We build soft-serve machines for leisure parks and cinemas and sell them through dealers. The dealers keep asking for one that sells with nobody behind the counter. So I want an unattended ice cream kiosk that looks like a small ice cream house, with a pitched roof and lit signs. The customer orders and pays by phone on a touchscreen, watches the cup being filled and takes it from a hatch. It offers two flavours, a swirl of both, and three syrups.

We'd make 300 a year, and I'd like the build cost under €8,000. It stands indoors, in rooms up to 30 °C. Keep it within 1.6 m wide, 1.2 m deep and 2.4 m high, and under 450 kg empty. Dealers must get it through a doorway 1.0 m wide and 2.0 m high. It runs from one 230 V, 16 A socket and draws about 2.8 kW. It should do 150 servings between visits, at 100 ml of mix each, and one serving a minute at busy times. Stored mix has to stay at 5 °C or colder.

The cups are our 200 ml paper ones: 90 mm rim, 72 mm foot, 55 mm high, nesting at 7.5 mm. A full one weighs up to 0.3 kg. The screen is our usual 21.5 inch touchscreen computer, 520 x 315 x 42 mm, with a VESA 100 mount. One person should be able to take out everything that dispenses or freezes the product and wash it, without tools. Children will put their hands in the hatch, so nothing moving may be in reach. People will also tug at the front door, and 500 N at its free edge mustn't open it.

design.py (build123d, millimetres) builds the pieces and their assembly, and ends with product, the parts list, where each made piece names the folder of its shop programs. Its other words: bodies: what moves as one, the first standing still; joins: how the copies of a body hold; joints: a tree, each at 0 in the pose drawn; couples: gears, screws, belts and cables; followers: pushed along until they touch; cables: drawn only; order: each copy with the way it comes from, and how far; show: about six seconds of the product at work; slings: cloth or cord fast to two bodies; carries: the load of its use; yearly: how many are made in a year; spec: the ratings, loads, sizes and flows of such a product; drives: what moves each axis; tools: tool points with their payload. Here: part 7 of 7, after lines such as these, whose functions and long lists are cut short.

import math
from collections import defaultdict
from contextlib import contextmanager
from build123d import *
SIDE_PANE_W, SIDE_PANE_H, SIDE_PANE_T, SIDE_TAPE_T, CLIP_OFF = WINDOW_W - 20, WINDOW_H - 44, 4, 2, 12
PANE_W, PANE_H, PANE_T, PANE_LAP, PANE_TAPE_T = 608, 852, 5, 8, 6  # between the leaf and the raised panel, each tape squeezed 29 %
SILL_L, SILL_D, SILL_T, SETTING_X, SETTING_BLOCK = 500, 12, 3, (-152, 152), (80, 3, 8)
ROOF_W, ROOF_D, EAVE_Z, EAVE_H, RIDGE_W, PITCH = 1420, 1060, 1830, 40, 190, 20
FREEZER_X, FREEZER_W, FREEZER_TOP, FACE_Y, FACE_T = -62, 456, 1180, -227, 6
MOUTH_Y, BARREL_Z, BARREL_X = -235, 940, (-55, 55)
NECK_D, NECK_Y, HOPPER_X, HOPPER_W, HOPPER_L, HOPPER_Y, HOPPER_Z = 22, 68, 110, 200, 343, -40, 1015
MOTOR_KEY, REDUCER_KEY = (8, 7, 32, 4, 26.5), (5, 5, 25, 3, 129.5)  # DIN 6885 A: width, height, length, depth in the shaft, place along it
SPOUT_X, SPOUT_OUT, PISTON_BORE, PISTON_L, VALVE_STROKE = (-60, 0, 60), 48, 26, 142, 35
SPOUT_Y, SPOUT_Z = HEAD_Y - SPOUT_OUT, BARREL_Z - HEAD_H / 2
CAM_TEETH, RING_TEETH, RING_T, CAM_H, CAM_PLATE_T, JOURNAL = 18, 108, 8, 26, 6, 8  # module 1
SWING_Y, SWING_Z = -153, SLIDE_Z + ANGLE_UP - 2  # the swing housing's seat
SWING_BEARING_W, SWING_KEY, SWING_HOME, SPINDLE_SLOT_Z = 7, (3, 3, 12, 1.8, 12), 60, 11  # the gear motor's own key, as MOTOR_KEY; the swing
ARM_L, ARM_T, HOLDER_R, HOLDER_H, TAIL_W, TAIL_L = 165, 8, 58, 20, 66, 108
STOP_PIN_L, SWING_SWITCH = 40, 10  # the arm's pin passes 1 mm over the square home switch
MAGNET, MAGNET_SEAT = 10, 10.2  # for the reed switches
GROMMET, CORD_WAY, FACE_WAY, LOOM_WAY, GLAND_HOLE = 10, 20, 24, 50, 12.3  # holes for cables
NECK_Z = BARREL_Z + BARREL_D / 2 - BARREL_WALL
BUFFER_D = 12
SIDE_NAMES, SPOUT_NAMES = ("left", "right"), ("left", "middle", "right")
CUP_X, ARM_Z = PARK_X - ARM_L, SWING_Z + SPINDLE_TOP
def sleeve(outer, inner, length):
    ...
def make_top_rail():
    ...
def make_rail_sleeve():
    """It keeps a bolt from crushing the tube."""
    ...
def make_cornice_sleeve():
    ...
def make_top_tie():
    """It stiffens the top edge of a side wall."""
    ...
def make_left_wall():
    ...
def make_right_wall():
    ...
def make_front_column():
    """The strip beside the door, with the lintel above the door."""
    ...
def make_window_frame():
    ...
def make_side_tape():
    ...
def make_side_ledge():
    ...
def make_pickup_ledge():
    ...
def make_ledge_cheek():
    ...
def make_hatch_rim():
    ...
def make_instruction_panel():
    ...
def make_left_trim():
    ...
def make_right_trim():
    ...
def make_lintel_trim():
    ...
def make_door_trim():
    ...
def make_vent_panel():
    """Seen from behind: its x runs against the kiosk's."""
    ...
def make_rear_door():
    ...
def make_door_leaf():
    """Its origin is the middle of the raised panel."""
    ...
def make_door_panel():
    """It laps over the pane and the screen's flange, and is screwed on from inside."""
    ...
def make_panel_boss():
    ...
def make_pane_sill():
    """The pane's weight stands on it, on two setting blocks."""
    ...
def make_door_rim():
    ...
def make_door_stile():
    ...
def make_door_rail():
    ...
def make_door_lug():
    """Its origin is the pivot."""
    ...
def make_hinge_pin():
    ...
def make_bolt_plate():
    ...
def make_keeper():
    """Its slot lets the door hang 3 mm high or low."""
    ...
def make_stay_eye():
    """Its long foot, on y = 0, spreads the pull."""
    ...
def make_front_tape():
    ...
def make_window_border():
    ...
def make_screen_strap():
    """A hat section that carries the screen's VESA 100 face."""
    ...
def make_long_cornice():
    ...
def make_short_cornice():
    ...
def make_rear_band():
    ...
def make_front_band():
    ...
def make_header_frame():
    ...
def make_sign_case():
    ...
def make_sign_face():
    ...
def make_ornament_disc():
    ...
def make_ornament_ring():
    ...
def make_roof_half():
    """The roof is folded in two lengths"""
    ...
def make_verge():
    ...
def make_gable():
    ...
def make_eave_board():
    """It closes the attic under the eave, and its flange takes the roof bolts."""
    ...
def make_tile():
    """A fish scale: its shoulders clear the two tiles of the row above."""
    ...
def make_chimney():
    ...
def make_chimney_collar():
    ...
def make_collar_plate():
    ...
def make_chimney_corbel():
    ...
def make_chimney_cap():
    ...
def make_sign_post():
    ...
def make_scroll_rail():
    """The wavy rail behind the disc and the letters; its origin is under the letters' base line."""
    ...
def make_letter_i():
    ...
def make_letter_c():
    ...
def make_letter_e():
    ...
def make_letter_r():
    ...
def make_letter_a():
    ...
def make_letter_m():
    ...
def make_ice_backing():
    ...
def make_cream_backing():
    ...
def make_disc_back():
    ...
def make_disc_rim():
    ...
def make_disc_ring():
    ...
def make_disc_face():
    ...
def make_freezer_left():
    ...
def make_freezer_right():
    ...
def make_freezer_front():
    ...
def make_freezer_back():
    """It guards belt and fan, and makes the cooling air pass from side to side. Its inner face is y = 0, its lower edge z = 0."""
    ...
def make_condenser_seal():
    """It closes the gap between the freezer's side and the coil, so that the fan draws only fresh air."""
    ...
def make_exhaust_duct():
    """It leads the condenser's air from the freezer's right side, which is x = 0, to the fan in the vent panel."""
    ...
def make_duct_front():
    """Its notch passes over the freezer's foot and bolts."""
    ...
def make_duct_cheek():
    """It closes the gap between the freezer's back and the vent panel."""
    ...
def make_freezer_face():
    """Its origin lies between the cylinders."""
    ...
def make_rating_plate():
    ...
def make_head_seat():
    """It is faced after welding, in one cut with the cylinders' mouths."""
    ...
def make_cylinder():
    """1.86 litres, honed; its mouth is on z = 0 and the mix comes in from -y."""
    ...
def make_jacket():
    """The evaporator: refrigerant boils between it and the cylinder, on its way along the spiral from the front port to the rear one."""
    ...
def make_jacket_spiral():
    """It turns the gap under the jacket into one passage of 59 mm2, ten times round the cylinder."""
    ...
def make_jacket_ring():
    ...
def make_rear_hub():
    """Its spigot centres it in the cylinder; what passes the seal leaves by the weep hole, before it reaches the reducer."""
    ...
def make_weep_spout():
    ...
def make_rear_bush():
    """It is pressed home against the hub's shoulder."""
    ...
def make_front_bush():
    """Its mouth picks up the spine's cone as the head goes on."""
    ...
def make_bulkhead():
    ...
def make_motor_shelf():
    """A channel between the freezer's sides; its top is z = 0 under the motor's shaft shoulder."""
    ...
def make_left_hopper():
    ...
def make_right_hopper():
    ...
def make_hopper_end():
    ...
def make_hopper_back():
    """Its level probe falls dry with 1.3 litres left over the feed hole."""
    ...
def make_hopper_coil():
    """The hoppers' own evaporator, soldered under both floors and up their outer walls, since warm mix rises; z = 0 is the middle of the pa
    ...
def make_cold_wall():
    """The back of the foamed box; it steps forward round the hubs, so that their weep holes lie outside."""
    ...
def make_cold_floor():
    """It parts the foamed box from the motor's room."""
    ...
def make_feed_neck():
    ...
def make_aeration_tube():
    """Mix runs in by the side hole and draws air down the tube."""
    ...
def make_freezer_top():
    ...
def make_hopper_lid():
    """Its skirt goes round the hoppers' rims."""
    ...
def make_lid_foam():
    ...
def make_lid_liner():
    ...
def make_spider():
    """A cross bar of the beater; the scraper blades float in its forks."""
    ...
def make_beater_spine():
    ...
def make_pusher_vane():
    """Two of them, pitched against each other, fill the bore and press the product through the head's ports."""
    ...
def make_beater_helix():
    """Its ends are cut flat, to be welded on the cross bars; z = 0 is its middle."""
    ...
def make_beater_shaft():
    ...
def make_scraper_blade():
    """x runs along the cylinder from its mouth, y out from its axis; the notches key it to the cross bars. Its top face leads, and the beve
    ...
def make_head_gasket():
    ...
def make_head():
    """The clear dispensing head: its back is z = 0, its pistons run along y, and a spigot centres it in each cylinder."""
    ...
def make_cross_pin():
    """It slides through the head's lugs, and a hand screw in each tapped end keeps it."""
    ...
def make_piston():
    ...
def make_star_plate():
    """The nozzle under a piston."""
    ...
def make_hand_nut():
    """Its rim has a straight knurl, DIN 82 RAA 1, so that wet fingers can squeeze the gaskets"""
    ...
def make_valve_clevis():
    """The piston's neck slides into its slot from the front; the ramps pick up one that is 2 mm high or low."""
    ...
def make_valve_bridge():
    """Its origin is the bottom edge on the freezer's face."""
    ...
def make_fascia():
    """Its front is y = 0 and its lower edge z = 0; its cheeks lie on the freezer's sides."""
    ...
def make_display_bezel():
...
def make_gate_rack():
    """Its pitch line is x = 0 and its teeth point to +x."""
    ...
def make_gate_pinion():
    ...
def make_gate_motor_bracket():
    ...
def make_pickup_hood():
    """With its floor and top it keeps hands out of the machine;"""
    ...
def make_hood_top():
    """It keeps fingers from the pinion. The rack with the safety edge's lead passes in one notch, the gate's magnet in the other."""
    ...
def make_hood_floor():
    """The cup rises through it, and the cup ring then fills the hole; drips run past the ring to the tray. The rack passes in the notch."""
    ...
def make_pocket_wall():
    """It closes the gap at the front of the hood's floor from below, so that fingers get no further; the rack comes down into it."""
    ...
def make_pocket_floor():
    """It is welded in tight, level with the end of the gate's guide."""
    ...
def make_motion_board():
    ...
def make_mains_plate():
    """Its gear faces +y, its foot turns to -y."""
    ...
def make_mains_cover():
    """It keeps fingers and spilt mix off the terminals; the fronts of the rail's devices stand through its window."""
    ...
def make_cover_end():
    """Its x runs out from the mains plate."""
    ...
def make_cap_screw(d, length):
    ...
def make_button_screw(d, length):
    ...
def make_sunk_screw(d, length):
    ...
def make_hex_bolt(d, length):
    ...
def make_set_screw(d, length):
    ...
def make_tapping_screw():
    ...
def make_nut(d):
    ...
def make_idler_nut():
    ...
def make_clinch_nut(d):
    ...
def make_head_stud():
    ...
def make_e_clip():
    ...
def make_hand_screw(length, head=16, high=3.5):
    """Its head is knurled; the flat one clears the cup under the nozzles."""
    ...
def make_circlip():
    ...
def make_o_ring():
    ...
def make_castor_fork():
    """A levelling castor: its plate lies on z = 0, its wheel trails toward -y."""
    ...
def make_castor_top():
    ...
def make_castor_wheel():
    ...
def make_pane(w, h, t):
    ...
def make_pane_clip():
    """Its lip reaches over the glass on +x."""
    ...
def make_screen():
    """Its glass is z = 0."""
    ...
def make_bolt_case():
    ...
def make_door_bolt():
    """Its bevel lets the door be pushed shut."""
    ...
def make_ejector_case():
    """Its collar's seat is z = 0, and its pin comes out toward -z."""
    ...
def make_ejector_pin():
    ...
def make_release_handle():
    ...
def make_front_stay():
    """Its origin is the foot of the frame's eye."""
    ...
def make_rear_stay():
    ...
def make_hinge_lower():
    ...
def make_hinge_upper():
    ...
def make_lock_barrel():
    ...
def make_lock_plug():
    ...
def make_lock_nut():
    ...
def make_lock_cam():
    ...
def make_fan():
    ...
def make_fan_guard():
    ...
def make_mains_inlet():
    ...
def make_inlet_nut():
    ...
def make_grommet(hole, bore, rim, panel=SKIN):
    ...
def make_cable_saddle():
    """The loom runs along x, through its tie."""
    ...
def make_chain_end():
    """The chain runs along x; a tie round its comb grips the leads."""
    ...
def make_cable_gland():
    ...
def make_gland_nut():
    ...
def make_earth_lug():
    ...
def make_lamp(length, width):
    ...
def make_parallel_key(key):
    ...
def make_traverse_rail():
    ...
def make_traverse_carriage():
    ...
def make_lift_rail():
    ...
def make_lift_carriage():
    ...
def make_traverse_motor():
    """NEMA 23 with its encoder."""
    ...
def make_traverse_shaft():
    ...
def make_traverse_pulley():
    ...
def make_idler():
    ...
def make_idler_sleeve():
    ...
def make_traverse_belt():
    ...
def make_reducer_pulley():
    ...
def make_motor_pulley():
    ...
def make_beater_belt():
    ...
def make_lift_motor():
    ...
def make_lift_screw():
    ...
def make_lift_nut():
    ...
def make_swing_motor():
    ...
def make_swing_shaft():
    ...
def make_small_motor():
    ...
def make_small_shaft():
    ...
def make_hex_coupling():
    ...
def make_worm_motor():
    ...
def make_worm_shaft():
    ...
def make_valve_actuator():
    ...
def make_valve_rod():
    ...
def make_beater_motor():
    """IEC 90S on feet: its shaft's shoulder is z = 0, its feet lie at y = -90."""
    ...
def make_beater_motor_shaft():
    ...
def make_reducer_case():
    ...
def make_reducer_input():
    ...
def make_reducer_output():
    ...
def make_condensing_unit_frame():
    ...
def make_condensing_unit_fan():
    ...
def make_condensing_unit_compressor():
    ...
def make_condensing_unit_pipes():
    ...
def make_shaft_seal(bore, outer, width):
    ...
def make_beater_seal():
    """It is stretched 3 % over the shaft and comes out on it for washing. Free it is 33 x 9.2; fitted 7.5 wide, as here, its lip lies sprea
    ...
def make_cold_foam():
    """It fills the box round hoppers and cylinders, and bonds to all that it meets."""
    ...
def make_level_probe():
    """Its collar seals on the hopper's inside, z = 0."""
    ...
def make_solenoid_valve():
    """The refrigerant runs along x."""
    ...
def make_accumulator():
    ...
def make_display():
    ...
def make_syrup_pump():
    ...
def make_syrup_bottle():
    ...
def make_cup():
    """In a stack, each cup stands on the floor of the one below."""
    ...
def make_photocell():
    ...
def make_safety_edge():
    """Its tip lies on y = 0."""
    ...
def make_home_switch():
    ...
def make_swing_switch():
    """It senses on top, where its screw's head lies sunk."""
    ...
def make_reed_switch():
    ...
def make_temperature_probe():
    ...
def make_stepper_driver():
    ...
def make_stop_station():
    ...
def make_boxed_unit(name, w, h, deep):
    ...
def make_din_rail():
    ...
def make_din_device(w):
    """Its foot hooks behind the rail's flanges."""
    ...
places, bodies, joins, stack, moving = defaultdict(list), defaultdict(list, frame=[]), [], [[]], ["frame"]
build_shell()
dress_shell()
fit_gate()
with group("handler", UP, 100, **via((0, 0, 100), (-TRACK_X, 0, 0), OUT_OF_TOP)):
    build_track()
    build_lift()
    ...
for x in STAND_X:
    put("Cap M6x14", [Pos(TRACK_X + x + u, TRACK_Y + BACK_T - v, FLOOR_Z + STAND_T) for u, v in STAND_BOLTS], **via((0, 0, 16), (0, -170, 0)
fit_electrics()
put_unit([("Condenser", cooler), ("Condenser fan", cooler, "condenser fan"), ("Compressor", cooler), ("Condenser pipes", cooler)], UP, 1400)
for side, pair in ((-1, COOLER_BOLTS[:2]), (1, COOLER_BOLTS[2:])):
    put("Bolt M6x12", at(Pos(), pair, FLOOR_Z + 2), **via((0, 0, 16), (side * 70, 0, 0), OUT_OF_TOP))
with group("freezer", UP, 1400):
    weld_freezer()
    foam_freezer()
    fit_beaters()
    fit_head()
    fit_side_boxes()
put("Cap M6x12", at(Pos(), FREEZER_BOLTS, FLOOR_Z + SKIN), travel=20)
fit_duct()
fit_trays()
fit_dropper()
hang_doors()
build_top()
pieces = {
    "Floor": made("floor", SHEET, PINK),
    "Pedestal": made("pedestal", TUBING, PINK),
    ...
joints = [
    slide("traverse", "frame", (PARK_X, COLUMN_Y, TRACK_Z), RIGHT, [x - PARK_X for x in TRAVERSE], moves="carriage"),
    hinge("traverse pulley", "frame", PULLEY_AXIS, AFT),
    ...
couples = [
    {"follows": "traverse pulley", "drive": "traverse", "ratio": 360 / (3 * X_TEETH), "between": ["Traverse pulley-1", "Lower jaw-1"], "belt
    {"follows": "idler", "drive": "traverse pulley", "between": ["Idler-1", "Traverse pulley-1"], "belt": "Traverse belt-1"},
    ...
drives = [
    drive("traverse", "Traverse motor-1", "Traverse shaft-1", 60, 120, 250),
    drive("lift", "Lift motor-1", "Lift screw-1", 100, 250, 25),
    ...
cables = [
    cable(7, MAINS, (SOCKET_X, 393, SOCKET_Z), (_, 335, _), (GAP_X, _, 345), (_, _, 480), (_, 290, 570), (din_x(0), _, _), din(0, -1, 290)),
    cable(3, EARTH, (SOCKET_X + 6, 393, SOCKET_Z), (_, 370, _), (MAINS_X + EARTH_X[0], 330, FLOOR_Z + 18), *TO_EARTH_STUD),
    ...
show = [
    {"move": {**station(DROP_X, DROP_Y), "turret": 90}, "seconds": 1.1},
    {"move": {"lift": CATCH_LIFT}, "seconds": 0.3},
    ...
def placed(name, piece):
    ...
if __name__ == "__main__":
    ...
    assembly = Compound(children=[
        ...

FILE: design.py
        *placed("Bolt plate", make_bolt_plate()),  # Bolt plate
        *placed("Top rail", make_top_rail()),  # Top rail
        *placed("Rail sleeve", make_rail_sleeve()),  # Rail sleeve
        *placed("Top tie", make_top_tie()),  # Top tie
        *placed("Left wall", make_left_wall()),  # Left wall
        *placed("Right wall", make_right_wall()),  # Right wall
        *placed("Front column", make_front_column()),  # Front column
        *placed("Window frame", make_window_frame()),  # Window frame
        *placed("Side tape", make_side_tape()),  # Side tape
        *placed("Side ledge", make_side_ledge()),  # Side ledge
        *placed("Pickup ledge", make_pickup_ledge()),  # Pickup ledge
        *placed("Ledge cheek", make_ledge_cheek()),  # Ledge cheek
        *placed("Left trim", make_left_trim()),  # Left trim
        *placed("Right trim", make_right_trim()),  # Right trim
        *placed("Lintel trim", make_lintel_trim()),  # Lintel trim
        *placed("Door trim", make_door_trim()),  # Door trim
        *placed("Hatch rim", make_hatch_rim()),  # Hatch rim
        *placed("Instruction panel", make_instruction_panel()),  # Instruction panel
        *placed("Vent panel", make_vent_panel()),  # Vent panel
        *placed("Stay eye", make_stay_eye()),  # Stay eye
        *placed("Rear door", make_rear_door()),  # Rear door
        *placed("Door leaf", make_door_leaf()),  # Door leaf
        *placed("Door stile", make_door_stile()),  # Door stile
        *placed("Door rail", make_door_rail()),  # Door rail
        *placed("Door lug", make_door_lug()),  # Door lug
        *placed("Keeper", make_keeper()),  # Keeper
        *placed("Door rim", make_door_rim()),  # Door rim
        *placed("Door panel", make_door_panel()),  # Door panel
        *placed("Panel boss", make_panel_boss()),  # Panel boss
        *placed("Pane sill", make_pane_sill()),  # Pane sill
        *placed("Front tape", make_front_tape()),  # Front tape
        *placed("Window border", make_window_border()),  # Window border
        *placed("Screen strap", make_screen_strap()),  # Screen strap
        *placed("Hinge pin", make_hinge_pin()),  # Hinge pin
        *placed("Long cornice", make_long_cornice()),  # Long cornice
        *placed("Short cornice", make_short_cornice()),  # Short cornice
        *placed("Cornice sleeve", make_cornice_sleeve()),  # Cornice sleeve
        *placed("Header frame", make_header_frame()),  # Header frame
        *placed("Front band", make_front_band()),  # Front band
        *placed("Rear band", make_rear_band()),  # Rear band
        *placed("Sign case", make_sign_case()),  # Sign case
        *placed("Sign face", make_sign_face()),  # Sign face
        *placed("Ornament disc", make_ornament_disc()),  # Ornament disc
        *placed("Ornament ring", make_ornament_ring()),  # Ornament ring
        *placed("Roof half", make_roof_half()),  # Roof half
        *placed("Verge", make_verge()),  # Verge
        *placed("Gable", make_gable()),  # Gable
        *placed("Eave board", make_eave_board()),  # Eave board
        *placed("Chimney", make_chimney()),  # Chimney
        *placed("Collar plate", make_collar_plate()),  # Collar plate
        *placed("Chimney collar", make_chimney_collar()),  # Chimney collar
        *placed("Chimney corbel", make_chimney_corbel()),  # Chimney corbel
        *placed("Chimney cap", make_chimney_cap()),  # Chimney cap
        *placed("Sign post", make_sign_post()),  # Sign post
        *placed("Scroll rail", make_scroll_rail()),  # Scroll rail
        *placed("Disc back", make_disc_back()),  # Disc back
        *placed("Disc rim", make_disc_rim()),  # Disc rim
        *placed("Disc ring", make_disc_ring()),  # Disc ring
        *placed("Disc face", make_disc_face()),  # Disc face
        *placed("Pink tile", make_tile()),  # Pink tile
        *placed("White tile", make_tile()),  # White tile
        *placed("Ice backing", make_ice_backing()),  # Ice backing
        *placed("Cream backing", make_cream_backing()),  # Cream backing
        *placed("Letter I pink", make_letter_i()),  # Letter I pink
        *placed("Letter C pink", make_letter_c()),  # Letter C pink
        *placed("Letter E pink", make_letter_e()),  # Letter E pink
        *placed("Letter C green", make_letter_c()),  # Letter C green
        *placed("Letter R green", make_letter_r()),  # Letter R green
        *placed("Letter E green", make_letter_e()),  # Letter E green
        *placed("Letter A blue", make_letter_a()),  # Letter A blue
        *placed("Letter M blue", make_letter_m()),  # Letter M blue
        *placed("Gate guide", make_gate_guide()),  # Gate guide
        *placed("Gate", make_gate()),  # Gate
        *placed("Gate rack", make_gate_rack()),  # Gate rack
        *placed("Gate retainer", make_gate_retainer()),  # Gate retainer
        *placed("Pickup hood", make_pickup_hood()),  # Pickup hood
        *placed("Hood top", make_hood_top()),  # Hood top
        *placed("Hood floor", make_hood_floor()),  # Hood floor
        *placed("Pocket wall", make_pocket_wall()),  # Pocket wall
        *placed("Pocket floor", make_pocket_floor()),  # Pocket floor
        *placed("Gate motor bracket", make_gate_motor_bracket()),  # Gate motor bracket
        *placed("Gate pinion", make_gate_pinion()),  # Gate pinion
        *placed("Freezer face", make_freezer_face()),  # Freezer face
        *placed("Head seat", make_head_seat()),  # Head seat
        *placed("Cylinder", make_cylinder()),  # Cylinder
        *placed("Jacket", make_jacket()),  # Jacket
        *placed("Jacket spiral", make_jacket_spiral()),  # Jacket spiral
        *placed("Jacket ring", make_jacket_ring()),  # Jacket ring
        *placed("Feed neck", make_feed_neck()),  # Feed neck
        *placed("Rear hub", make_rear_hub()),  # Rear hub
        *placed("Weep spout", make_weep_spout()),  # Weep spout
        *placed("Bulkhead", make_bulkhead()),  # Bulkhead
        *placed("Left hopper", make_left_hopper()),  # Left hopper
        *placed("Right hopper", make_right_hopper()),  # Right hopper
        *placed("Hopper end", make_hopper_end()),  # Hopper end
        *placed("Hopper back", make_hopper_back()),  # Hopper back
        *placed("Hopper coil", make_hopper_coil()),  # Hopper coil

        *placed("Cold wall", make_cold_wall()),  # Cold wall
        *placed("Cold floor", make_cold_floor()),  # Cold floor
        *placed("Freezer left", make_freezer_left()),  # Freezer left
        *placed("Freezer right", make_freezer_right()),  # Freezer right
        *placed("Freezer front", make_freezer_front()),  # Freezer front
        *placed("Freezer back", make_freezer_back()),  # Freezer back
        *placed("Condenser seal", make_condenser_seal()),  # Condenser seal
        *placed("Exhaust duct", make_exhaust_duct()),  # Exhaust duct
        *placed("Duct front", make_duct_front()),  # Duct front
        *placed("Duct cheek", make_duct_cheek()),  # Duct cheek
        *placed("Rating plate", make_rating_plate()),  # Rating plate
        *placed("Motor shelf", make_motor_shelf()),  # Motor shelf
        *placed("Freezer top", make_freezer_top()),  # Freezer top
        *placed("Rear bush", make_rear_bush()),  # Rear bush
        *placed("Beater spine", make_beater_spine()),  # Beater spine
        *placed("Pusher vane", make_pusher_vane()),  # Pusher vane
        *placed("Spider", make_spider()),  # Spider
        *placed("Beater shaft", make_beater_shaft()),  # Beater shaft
        *placed("Beater helix", make_beater_helix()),  # Beater helix
        *placed("Scraper blade", make_scraper_blade()),  # Scraper blade
        *placed("Aeration tube", make_aeration_tube()),  # Aeration tube
        *placed("Hopper lid", make_hopper_lid()),  # Hopper lid
        *placed("Lid foam", make_lid_foam()),  # Lid foam
        *placed("Lid liner", make_lid_liner()),  # Lid liner
        *placed("Valve bridge", make_valve_bridge()),  # Valve bridge
        *placed("Valve clevis", make_valve_clevis()),  # Valve clevis
        *placed("Head gasket", make_head_gasket()),  # Head gasket
        *placed("Head", make_head()),  # Head
        *placed("Front bush", make_front_bush()),  # Front bush
        *placed("Cross pin", make_cross_pin()),  # Cross pin
        *placed("Piston", make_piston()),  # Piston
        *placed("Star plate", make_star_plate()),  # Star plate
        *placed("Hand nut", make_hand_nut()),  # Hand nut
        *placed("Topping block", make_topping_block()),  # Topping block
        *placed("Topping nozzle", make_topping_nozzle()),  # Topping nozzle
        *placed("Fascia", make_fascia()),  # Fascia
        *placed("Display bezel", make_display_bezel()),  # Display bezel
        *placed("Control box", make_control_box()),  # Control box
        *placed("Control front", make_control_front()),  # Control front
        *placed("Syrup floor", make_syrup_floor()),  # Syrup floor
        *placed("Syrup cover", make_syrup_cover()),  # Syrup cover
        *placed("Syrup front", make_syrup_front()),  # Syrup front
        *placed("Left counter", make_left_counter()),  # Left counter
        *placed("Right counter", make_right_counter()),  # Right counter
        *placed("Pump bracket", make_pump_bracket()),  # Pump bracket
        *placed("Drip tray", make_drip_tray()),  # Drip tray
        *placed("Tray end", make_tray_end()),  # Tray end
        *placed("Dropper deck", make_dropper_deck()),  # Dropper deck
        *placed("Dropper shell", make_dropper_shell()),  # Dropper shell
        *placed("Dropper bracket", make_dropper_bracket()),  # Dropper bracket
        *placed("Eye bracket", make_eye_bracket()),  # Eye bracket
        *placed("Dropper base", make_dropper_base()),  # Dropper base
        *placed("Ring gear", make_ring_gear()),  # Ring gear
        *placed("Scroll cam", make_scroll_cam()),  # Scroll cam
        *placed("Drive cam", make_drive_cam()),  # Drive cam
        *placed("Cam plate", make_cam_plate()),  # Cam plate
        *placed("Cup chute", make_cup_chute()),  # Cup chute
        *placed("Dropper rod", make_dropper_rod()),  # Dropper rod
        *placed("Thrust washer", make_thrust_washer()),  # Thrust washer
        *placed("Turret hub", make_turret_hub()),  # Turret hub
        *placed("Turret disc", make_turret_disc()),  # Turret disc
        *placed("Cup tube", make_cup_tube()),  # Cup tube
        *placed("Tube collar", make_tube_collar()),  # Tube collar
        *placed("Back plate", make_back_plate()),  # Back plate
        *placed("Track stand", make_track_stand()),  # Track stand
        *placed("Stand gusset", make_stand_gusset()),  # Stand gusset
        *placed("Drip shield", make_drip_shield()),  # Drip shield
        *placed("Chain trough", make_chain_trough()),  # Chain trough
        *placed("Lift column", make_lift_column()),  # Lift column
        *placed("Upper jaw", make_upper_jaw()),  # Upper jaw
        *placed("Lower jaw", make_lower_jaw()),  # Lower jaw
        *placed("Lift motor mount", make_lift_motor_mount()),  # Lift motor mount
        *placed("Lift bracket", make_lift_bracket()),  # Lift bracket
        *placed("Swing housing", make_swing_housing()),  # Swing housing
        *placed("Swing spindle", make_swing_spindle()),  # Swing spindle
        *placed("Swing arm", make_swing_arm()),  # Swing arm
        *placed("Cup holder", make_cup_holder()),  # Cup holder
        *placed("Cup ring", make_cup_ring()),  # Cup ring
        *placed("Spin pinion", make_spin_pinion()),  # Spin pinion
        *placed("Holder cover", make_holder_cover()),  # Holder cover
        *placed("Mains plate", make_mains_plate()),  # Mains plate
        *placed("Mains cover", make_mains_cover()),  # Mains cover
        *placed("Cover end", make_cover_end()),  # Cover end
        *placed("Motion board", make_motion_board()),  # Motion board
        *placed("Castor top", make_castor_top()),  # Castor top
        *placed("Castor fork", make_castor_fork()),  # Castor fork
        *placed("Castor wheel", make_castor_wheel()),  # Castor wheel
        *placed("Side pane", make_pane(SIDE_PANE_W, SIDE_PANE_H, SIDE_PANE_T)),  # Side pane
        *placed("Pane clip", make_pane_clip()),  # Pane clip
        *placed("Front pane", make_pane(PANE_W, PANE_H, PANE_T)),  # Front pane
        *placed("Setting block", make_pane(*SETTING_BLOCK)),  # Setting block
        *placed("Touchscreen", make_screen()),  # Touchscreen
        *placed("Bolt case", make_bolt_case()),  # Bolt case
        *placed("Door bolt", make_door_bolt()),  # Door bolt
        *placed("Ejector case", make_ejector_case()),  # Ejector case
        *placed("Ejector pin", make_ejector_pin()),  # Ejector pin
        *placed("Release handle", make_release_handle()),  # Release handle
        *placed("Hinge lower", make_hinge_lower()),  # Hinge lower
        *placed("Hinge upper", make_hinge_upper()),  # Hinge upper
        *placed("Lock barrel", make_lock_barrel()),  # Lock barrel
        *placed("Lock plug", make_lock_plug()),  # Lock plug
        *placed("Lock nut", make_lock_nut()),  # Lock nut
        *placed("Lock cam", make_lock_cam()),  # Lock cam
        *placed("Fan", make_fan()),  # Fan
        *placed("Fan guard", make_fan_guard()),  # Fan guard
        *placed("Mains inlet", make_mains_inlet()),  # Mains inlet
        *placed("Earth lug", make_earth_lug()),  # Earth lug
        *placed("Grommet", make_grommet(GROMMET, 7, 14)),  # Grommet
        *placed("Cord grommet", make_grommet(CORD_WAY, 15, 26)),  # Cord grommet
        *placed("Face grommet", make_grommet(FACE_WAY, 18, 26, FACE_T)),  # Face grommet
        *placed("Loom grommet", make_grommet(LOOM_WAY, 43, 58)),  # Loom grommet
        *placed("Cable saddle", make_cable_saddle()),  # Cable saddle
        *placed("Chain end", make_chain_end()),  # Chain end
        *placed("Dust filter", make_pane(390, 380, 3)),  # Dust filter
        *placed("Front stay", make_front_stay()),  # Front stay
        *placed("Rear stay", make_rear_stay()),  # Rear stay
        *placed("Motor key", make_parallel_key(MOTOR_KEY)),  # Motor key
        *placed("Reducer key", make_parallel_key(REDUCER_KEY)),  # Reducer key
        *placed("Swing key", make_parallel_key(SWING_KEY)),  # Swing key
        *placed("Stop pin", sleeve(6, 0, STOP_PIN_L)),  # Stop pin
        *placed("Inlet nut", make_inlet_nut()),  # Inlet nut
        *placed("Work light", make_lamp(500, 14)),  # Work light
        *placed("Sign light", make_lamp(1000, 14)),  # Sign light
        *placed("Disc light", make_lamp(160, 160)),  # Disc light
        *placed("Reed switch", make_reed_switch()),  # Reed switch
        *placed("Temperature probe", make_temperature_probe()),  # Temperature probe
        *placed("Level probe", make_level_probe()),  # Level probe
        *placed("Home switch", make_home_switch()),  # Home switch
        *placed("Swing switch", make_swing_switch()),  # Swing switch
        *placed("Photocell", make_photocell()),  # Photocell
        *placed("Safety edge", make_safety_edge()),  # Safety edge
        *placed("Gate motor", make_worm_motor()),  # Gate motor
        *placed("Gate motor shaft", make_worm_shaft()),  # Gate motor shaft
        *placed("Turret motor", make_worm_motor()),  # Turret motor
        *placed("Turret motor shaft", make_worm_shaft()),  # Turret motor shaft
        *placed("Release motor", make_small_motor()),  # Release motor
        *placed("Release motor shaft", make_small_shaft()),  # Release motor shaft
        *placed("Spin motor", make_small_motor()),  # Spin motor
        *placed("Spin motor shaft", make_small_shaft()),  # Spin motor shaft
        *placed("Swing motor", make_swing_motor()),  # Swing motor
        *placed("Swing shaft", make_swing_shaft()),  # Swing shaft
        *placed("Traverse motor", make_traverse_motor()),  # Traverse motor
        *placed("Traverse shaft", make_traverse_shaft()),  # Traverse shaft
        *placed("Lift motor", make_lift_motor()),  # Lift motor
        *placed("Lift screw", make_lift_screw()),  # Lift screw
        *placed("Lift nut", make_lift_nut()),  # Lift nut
        *placed("Traverse rail", make_traverse_rail()),  # Traverse rail
        *placed("Traverse carriage", make_traverse_carriage()),  # Traverse carriage
        *placed("Lift rail", make_lift_rail()),  # Lift rail
        *placed("Lift carriage", make_lift_carriage()),  # Lift carriage
        *placed("Traverse pulley", make_traverse_pulley()),  # Traverse pulley
        *placed("Idler sleeve", make_idler_sleeve()),  # Idler sleeve
        *placed("Idler", make_idler()),  # Idler
        *placed("Traverse belt", make_traverse_belt()),  # Traverse belt
        *placed("Reducer pulley", make_reducer_pulley()),  # Reducer pulley
        *placed("Motor pulley", make_motor_pulley()),  # Motor pulley
        *placed("Beater belt", make_beater_belt()),  # Beater belt
        *placed("Beater motor", make_beater_motor()),  # Beater motor
        *placed("Beater motor shaft", make_beater_motor_shaft()),  # Beater motor shaft
        *placed("Reducer case", make_reducer_case()),  # Reducer case
        *placed("Reducer input", make_reducer_input()),  # Reducer input
        *placed("Reducer output", make_reducer_output()),  # Reducer output
        *placed("Condenser", make_condensing_unit_frame()),  # Condenser
        *placed("Condenser fan", make_condensing_unit_fan()),  # Condenser fan
        *placed("Compressor", make_condensing_unit_compressor()),  # Compressor
        *placed("Condenser pipes", make_condensing_unit_pipes()),  # Condenser pipes
        *placed("Solenoid valve", make_solenoid_valve()),  # Solenoid valve
        *placed("Accumulator", make_accumulator()),  # Accumulator
        *placed("Cold foam", make_cold_foam()),  # Cold foam
        *placed("Beater seal", make_beater_seal()),  # Beater seal
        *placed("Swing seal", make_shaft_seal(18, 28, 5)),  # Swing seal
        *placed("Piston ring", make_o_ring()),  # Piston ring
        *placed("Pin screw M4x10", make_hand_screw(10, 12, 8)),  # Pin screw M4x10
        *placed("Hand screw M4x10", make_hand_screw(10)),  # Hand screw M4x10
        *placed("Hand screw M4x12", make_hand_screw(12)),  # Hand screw M4x12
        *placed("Valve actuator", make_valve_actuator()),  # Valve actuator
        *placed("Valve rod", make_valve_rod()),  # Valve rod
        *placed("Display", make_display()),  # Display
        *placed("Key", sleeve(14, 0, 1.5)),  # Key
        *placed("Syrup pump", make_syrup_pump()),  # Syrup pump
        *placed("Syrup bottle", make_syrup_bottle()),  # Syrup bottle
        *placed("Cup", make_cup()),  # Cup
        *placed("Stepper driver", make_stepper_driver()),  # Stepper driver
        *placed("Stop station", make_stop_station()),  # Stop station
        *placed("Motion supply", make_boxed_unit("Motion supply", 115, 215, 30)),  # Motion supply
        *placed("Light supply", make_boxed_unit("Light supply", 97, 129, 30)),  # Light supply
        *placed("Freezer controller", make_boxed_unit("Freezer controller", 90, 120, 40)),  # Freezer controller
        *placed("Din rail", make_din_rail()),  # Din rail
        *placed("Breaker", make_din_device(36)),  # Breaker
        *placed("Contactor", make_din_device(36)),  # Contactor
        *placed("Buffer module", make_din_device(36)),  # Buffer module
        *placed("Terminal block", make_din_device(36)),  # Terminal block
        *placed("Buffer", sleeve(BUFFER_D, 4.3, 10)),  # Buffer
        *placed("Cam spacer", sleeve(8, 4.3, CAM_H)),  # Cam spacer
        *placed("Hex coupling", make_hex_coupling()),  # Hex coupling
        *placed("Circlip", make_circlip()),  # Circlip
        *placed("Cup bearing outer", sleeve(100, 94, 10)),  # Cup bearing outer
        *placed("Cup bearing inner", sleeve(86, 80, 10)),  # Cup bearing inner
        *placed("Swing bearing outer", sleeve(28, 19.4, SWING_BEARING_W)),  # Swing bearing outer
        *placed("Swing bearing inner", sleeve(19.2, 15, SWING_BEARING_W)),  # Swing bearing inner
        *placed("Cable gland", make_cable_gland()),  # Cable gland
        *placed("Gland nut", make_gland_nut()),  # Gland nut
        *placed("Head stud", make_head_stud()),  # Head stud
        *placed("Idler nut", make_idler_nut()),  # Idler nut
        *placed("Magnet", sleeve(MAGNET, 0, MAGNET)),  # Magnet
        *placed("Cam magnet", sleeve(6, 0, 3)),  # Cam magnet
        *placed("Tapping screw", make_tapping_screw()),  # Tapping screw
        *placed("E-clip", make_e_clip()),  # E-clip
        *placed("Hinge washer", sleeve(16, 8.4, 1.6)),  # Hinge washer
        *placed("Standoff M3x8", sleeve(4.2, 3, 8)),  # Standoff M3x8
        *placed("Bolt M6x12", make_hex_bolt(6, 12)),  # Bolt M6x12
        *placed("Bolt M8x12", make_hex_bolt(8, 12)),  # Bolt M8x12
        *placed("Bolt M8x55", make_hex_bolt(8, 55)),  # Bolt M8x55
        *placed("Button M3x6", make_button_screw(3, 6)),  # Button M3x6
        *placed("Button M3x8", make_button_screw(3, 8)),  # Button M3x8
        *placed("Button M3x12", make_button_screw(3, 12)),  # Button M3x12
        *placed("Button M4x6", make_button_screw(4, 6)),  # Button M4x6
        *placed("Button M4x8", make_button_screw(4, 8)),  # Button M4x8
        *placed("Button M4x10", make_button_screw(4, 10)),  # Button M4x10
        *placed("Button M4x12", make_button_screw(4, 12)),  # Button M4x12
        *placed("Button M4x16", make_button_screw(4, 16)),  # Button M4x16
        *placed("Button M4x30", make_button_screw(4, 30)),  # Button M4x30
        *placed("Button M5x12", make_button_screw(5, 12)),  # Button M5x12
        *placed("Button M5x16", make_button_screw(5, 16)),  # Button M5x16
        *placed("Button M5x25", make_button_screw(5, 25)),  # Button M5x25
        *placed("Button M5x30", make_button_screw(5, 30)),  # Button M5x30
        *placed("Button M6x10", make_button_screw(6, 10)),  # Button M6x10
        *placed("Button M6x12", make_button_screw(6, 12)),  # Button M6x12
        *placed("Cap M3x10", make_cap_screw(3, 10)),  # Cap M3x10
        *placed("Cap M3x12", make_cap_screw(3, 12)),  # Cap M3x12
        *placed("Cap M3x14", make_cap_screw(3, 14)),  # Cap M3x14
        *placed("Cap M4x12", make_cap_screw(4, 12)),  # Cap M4x12
        *placed("Cap M4x20", make_cap_screw(4, 20)),  # Cap M4x20
        *placed("Cap M4x45", make_cap_screw(4, 45)),  # Cap M4x45
        *placed("Cap M6x12", make_cap_screw(6, 12)),  # Cap M6x12
        *placed("Cap M6x14", make_cap_screw(6, 14)),  # Cap M6x14
        *placed("Cap M6x40", make_cap_screw(6, 40)),  # Cap M6x40
        *placed("Cap M6x80", make_cap_screw(6, 80)),  # Cap M6x80
        *placed("Cap M8x20", make_cap_screw(8, 20)),  # Cap M8x20
        *placed("Clinch nut M4", make_clinch_nut(4)),  # Clinch nut M4
        *placed("Clinch nut M6", make_clinch_nut(6)),  # Clinch nut M6
        *placed("Nut M3", make_nut(3)),  # Nut M3
        *placed("Nut M4", make_nut(4)),  # Nut M4
        *placed("Nut M5", make_nut(5)),  # Nut M5
        *placed("Nut M6", make_nut(6)),  # Nut M6
        *placed("Nut M8", make_nut(8)),  # Nut M8
        *placed("Set screw M3x4", make_set_screw(3, 4)),  # Set screw M3x4
        *placed("Set screw M4x4", make_set_screw(4, 4)),  # Set screw M4x4
        *placed("Set screw M4x6", make_set_screw(4, 6)),  # Set screw M4x6
        *placed("Set screw M4x8", make_set_screw(4, 8)),  # Set screw M4x8
        *placed("Set screw M6x6", make_set_screw(6, 6)),  # Set screw M6x6
        *placed("Set screw M6x10", make_set_screw(6, 10)),  # Set screw M6x10
        *placed("Stud M3x18", sleeve(3, 0, 18)),  # Stud M3x18
        *placed("Stud M4x10", sleeve(4, 0, 10)),  # Stud M4x10
        *placed("Stud M4x16", sleeve(4, 0, 16)),  # Stud M4x16
        *placed("Stud M5x12", sleeve(5, 0, 12)),  # Stud M5x12
        *placed("Sunk M3x10", make_sunk_screw(3, 10)),  # Sunk M3x10
        *placed("Sunk M4x10", make_sunk_screw(4, 10)),  # Sunk M4x10
        *placed("Sunk M5x16", make_sunk_screw(5, 16)),  # Sunk M5x16
    ])

product = {
    "name": "Soft-serve vending kiosk",
    "yearly": 300,
    "pieces": pieces,
    "bodies": dict(bodies),
    "joins": joins,
    "joints": joints,
    "couples": couples,
    "followers": [{"joint": "door ejector", "between": ["Ejector pin-1", "Door leaf-1"], "toward": 1}],
    "drives": drives,
    "tools": [{"on": "Cup ring-1", "at": [CUP_X, SWING_Y, ARM_Z + ARM_T + HOLDER_H], "payload_kg": 0.3}],
    "slings": [["Front stay-1", "frame", "front door"], ["Rear stay-1", "frame", "rear door"]],  # they stop the doors before the hinges meet
    "carries": [{"on": ["Left hopper-1", "Right hopper-1"], "newtons": 240}],  # 22 litres of mix
    "cables": cables,
    "order": stack[0],
    "show": show,
    "spec": {"grams": 380000,
             "size": [ROOF_W, ROOF_D, None], "volts": 230, "watts": 2800, "mates": [["Screen strap-1", "VESA 100"]],
             "flows": [{"of": "ice cream mix", "bar": 0.5, "in": [FREEZER_X + x, NECK_Y, NECK_Z + 5], "out": [FREEZER_X + u, SPOUT_Y, SPOUT_Z - 2], "open": {f"{name} valve": VALVE_STROKE},
                        "shut": {f"{name} valve": 0}, "bore": 8} for x, u, name in zip(BARREL_X, SPOUT_X[::2], SIDE_NAMES)]},
}
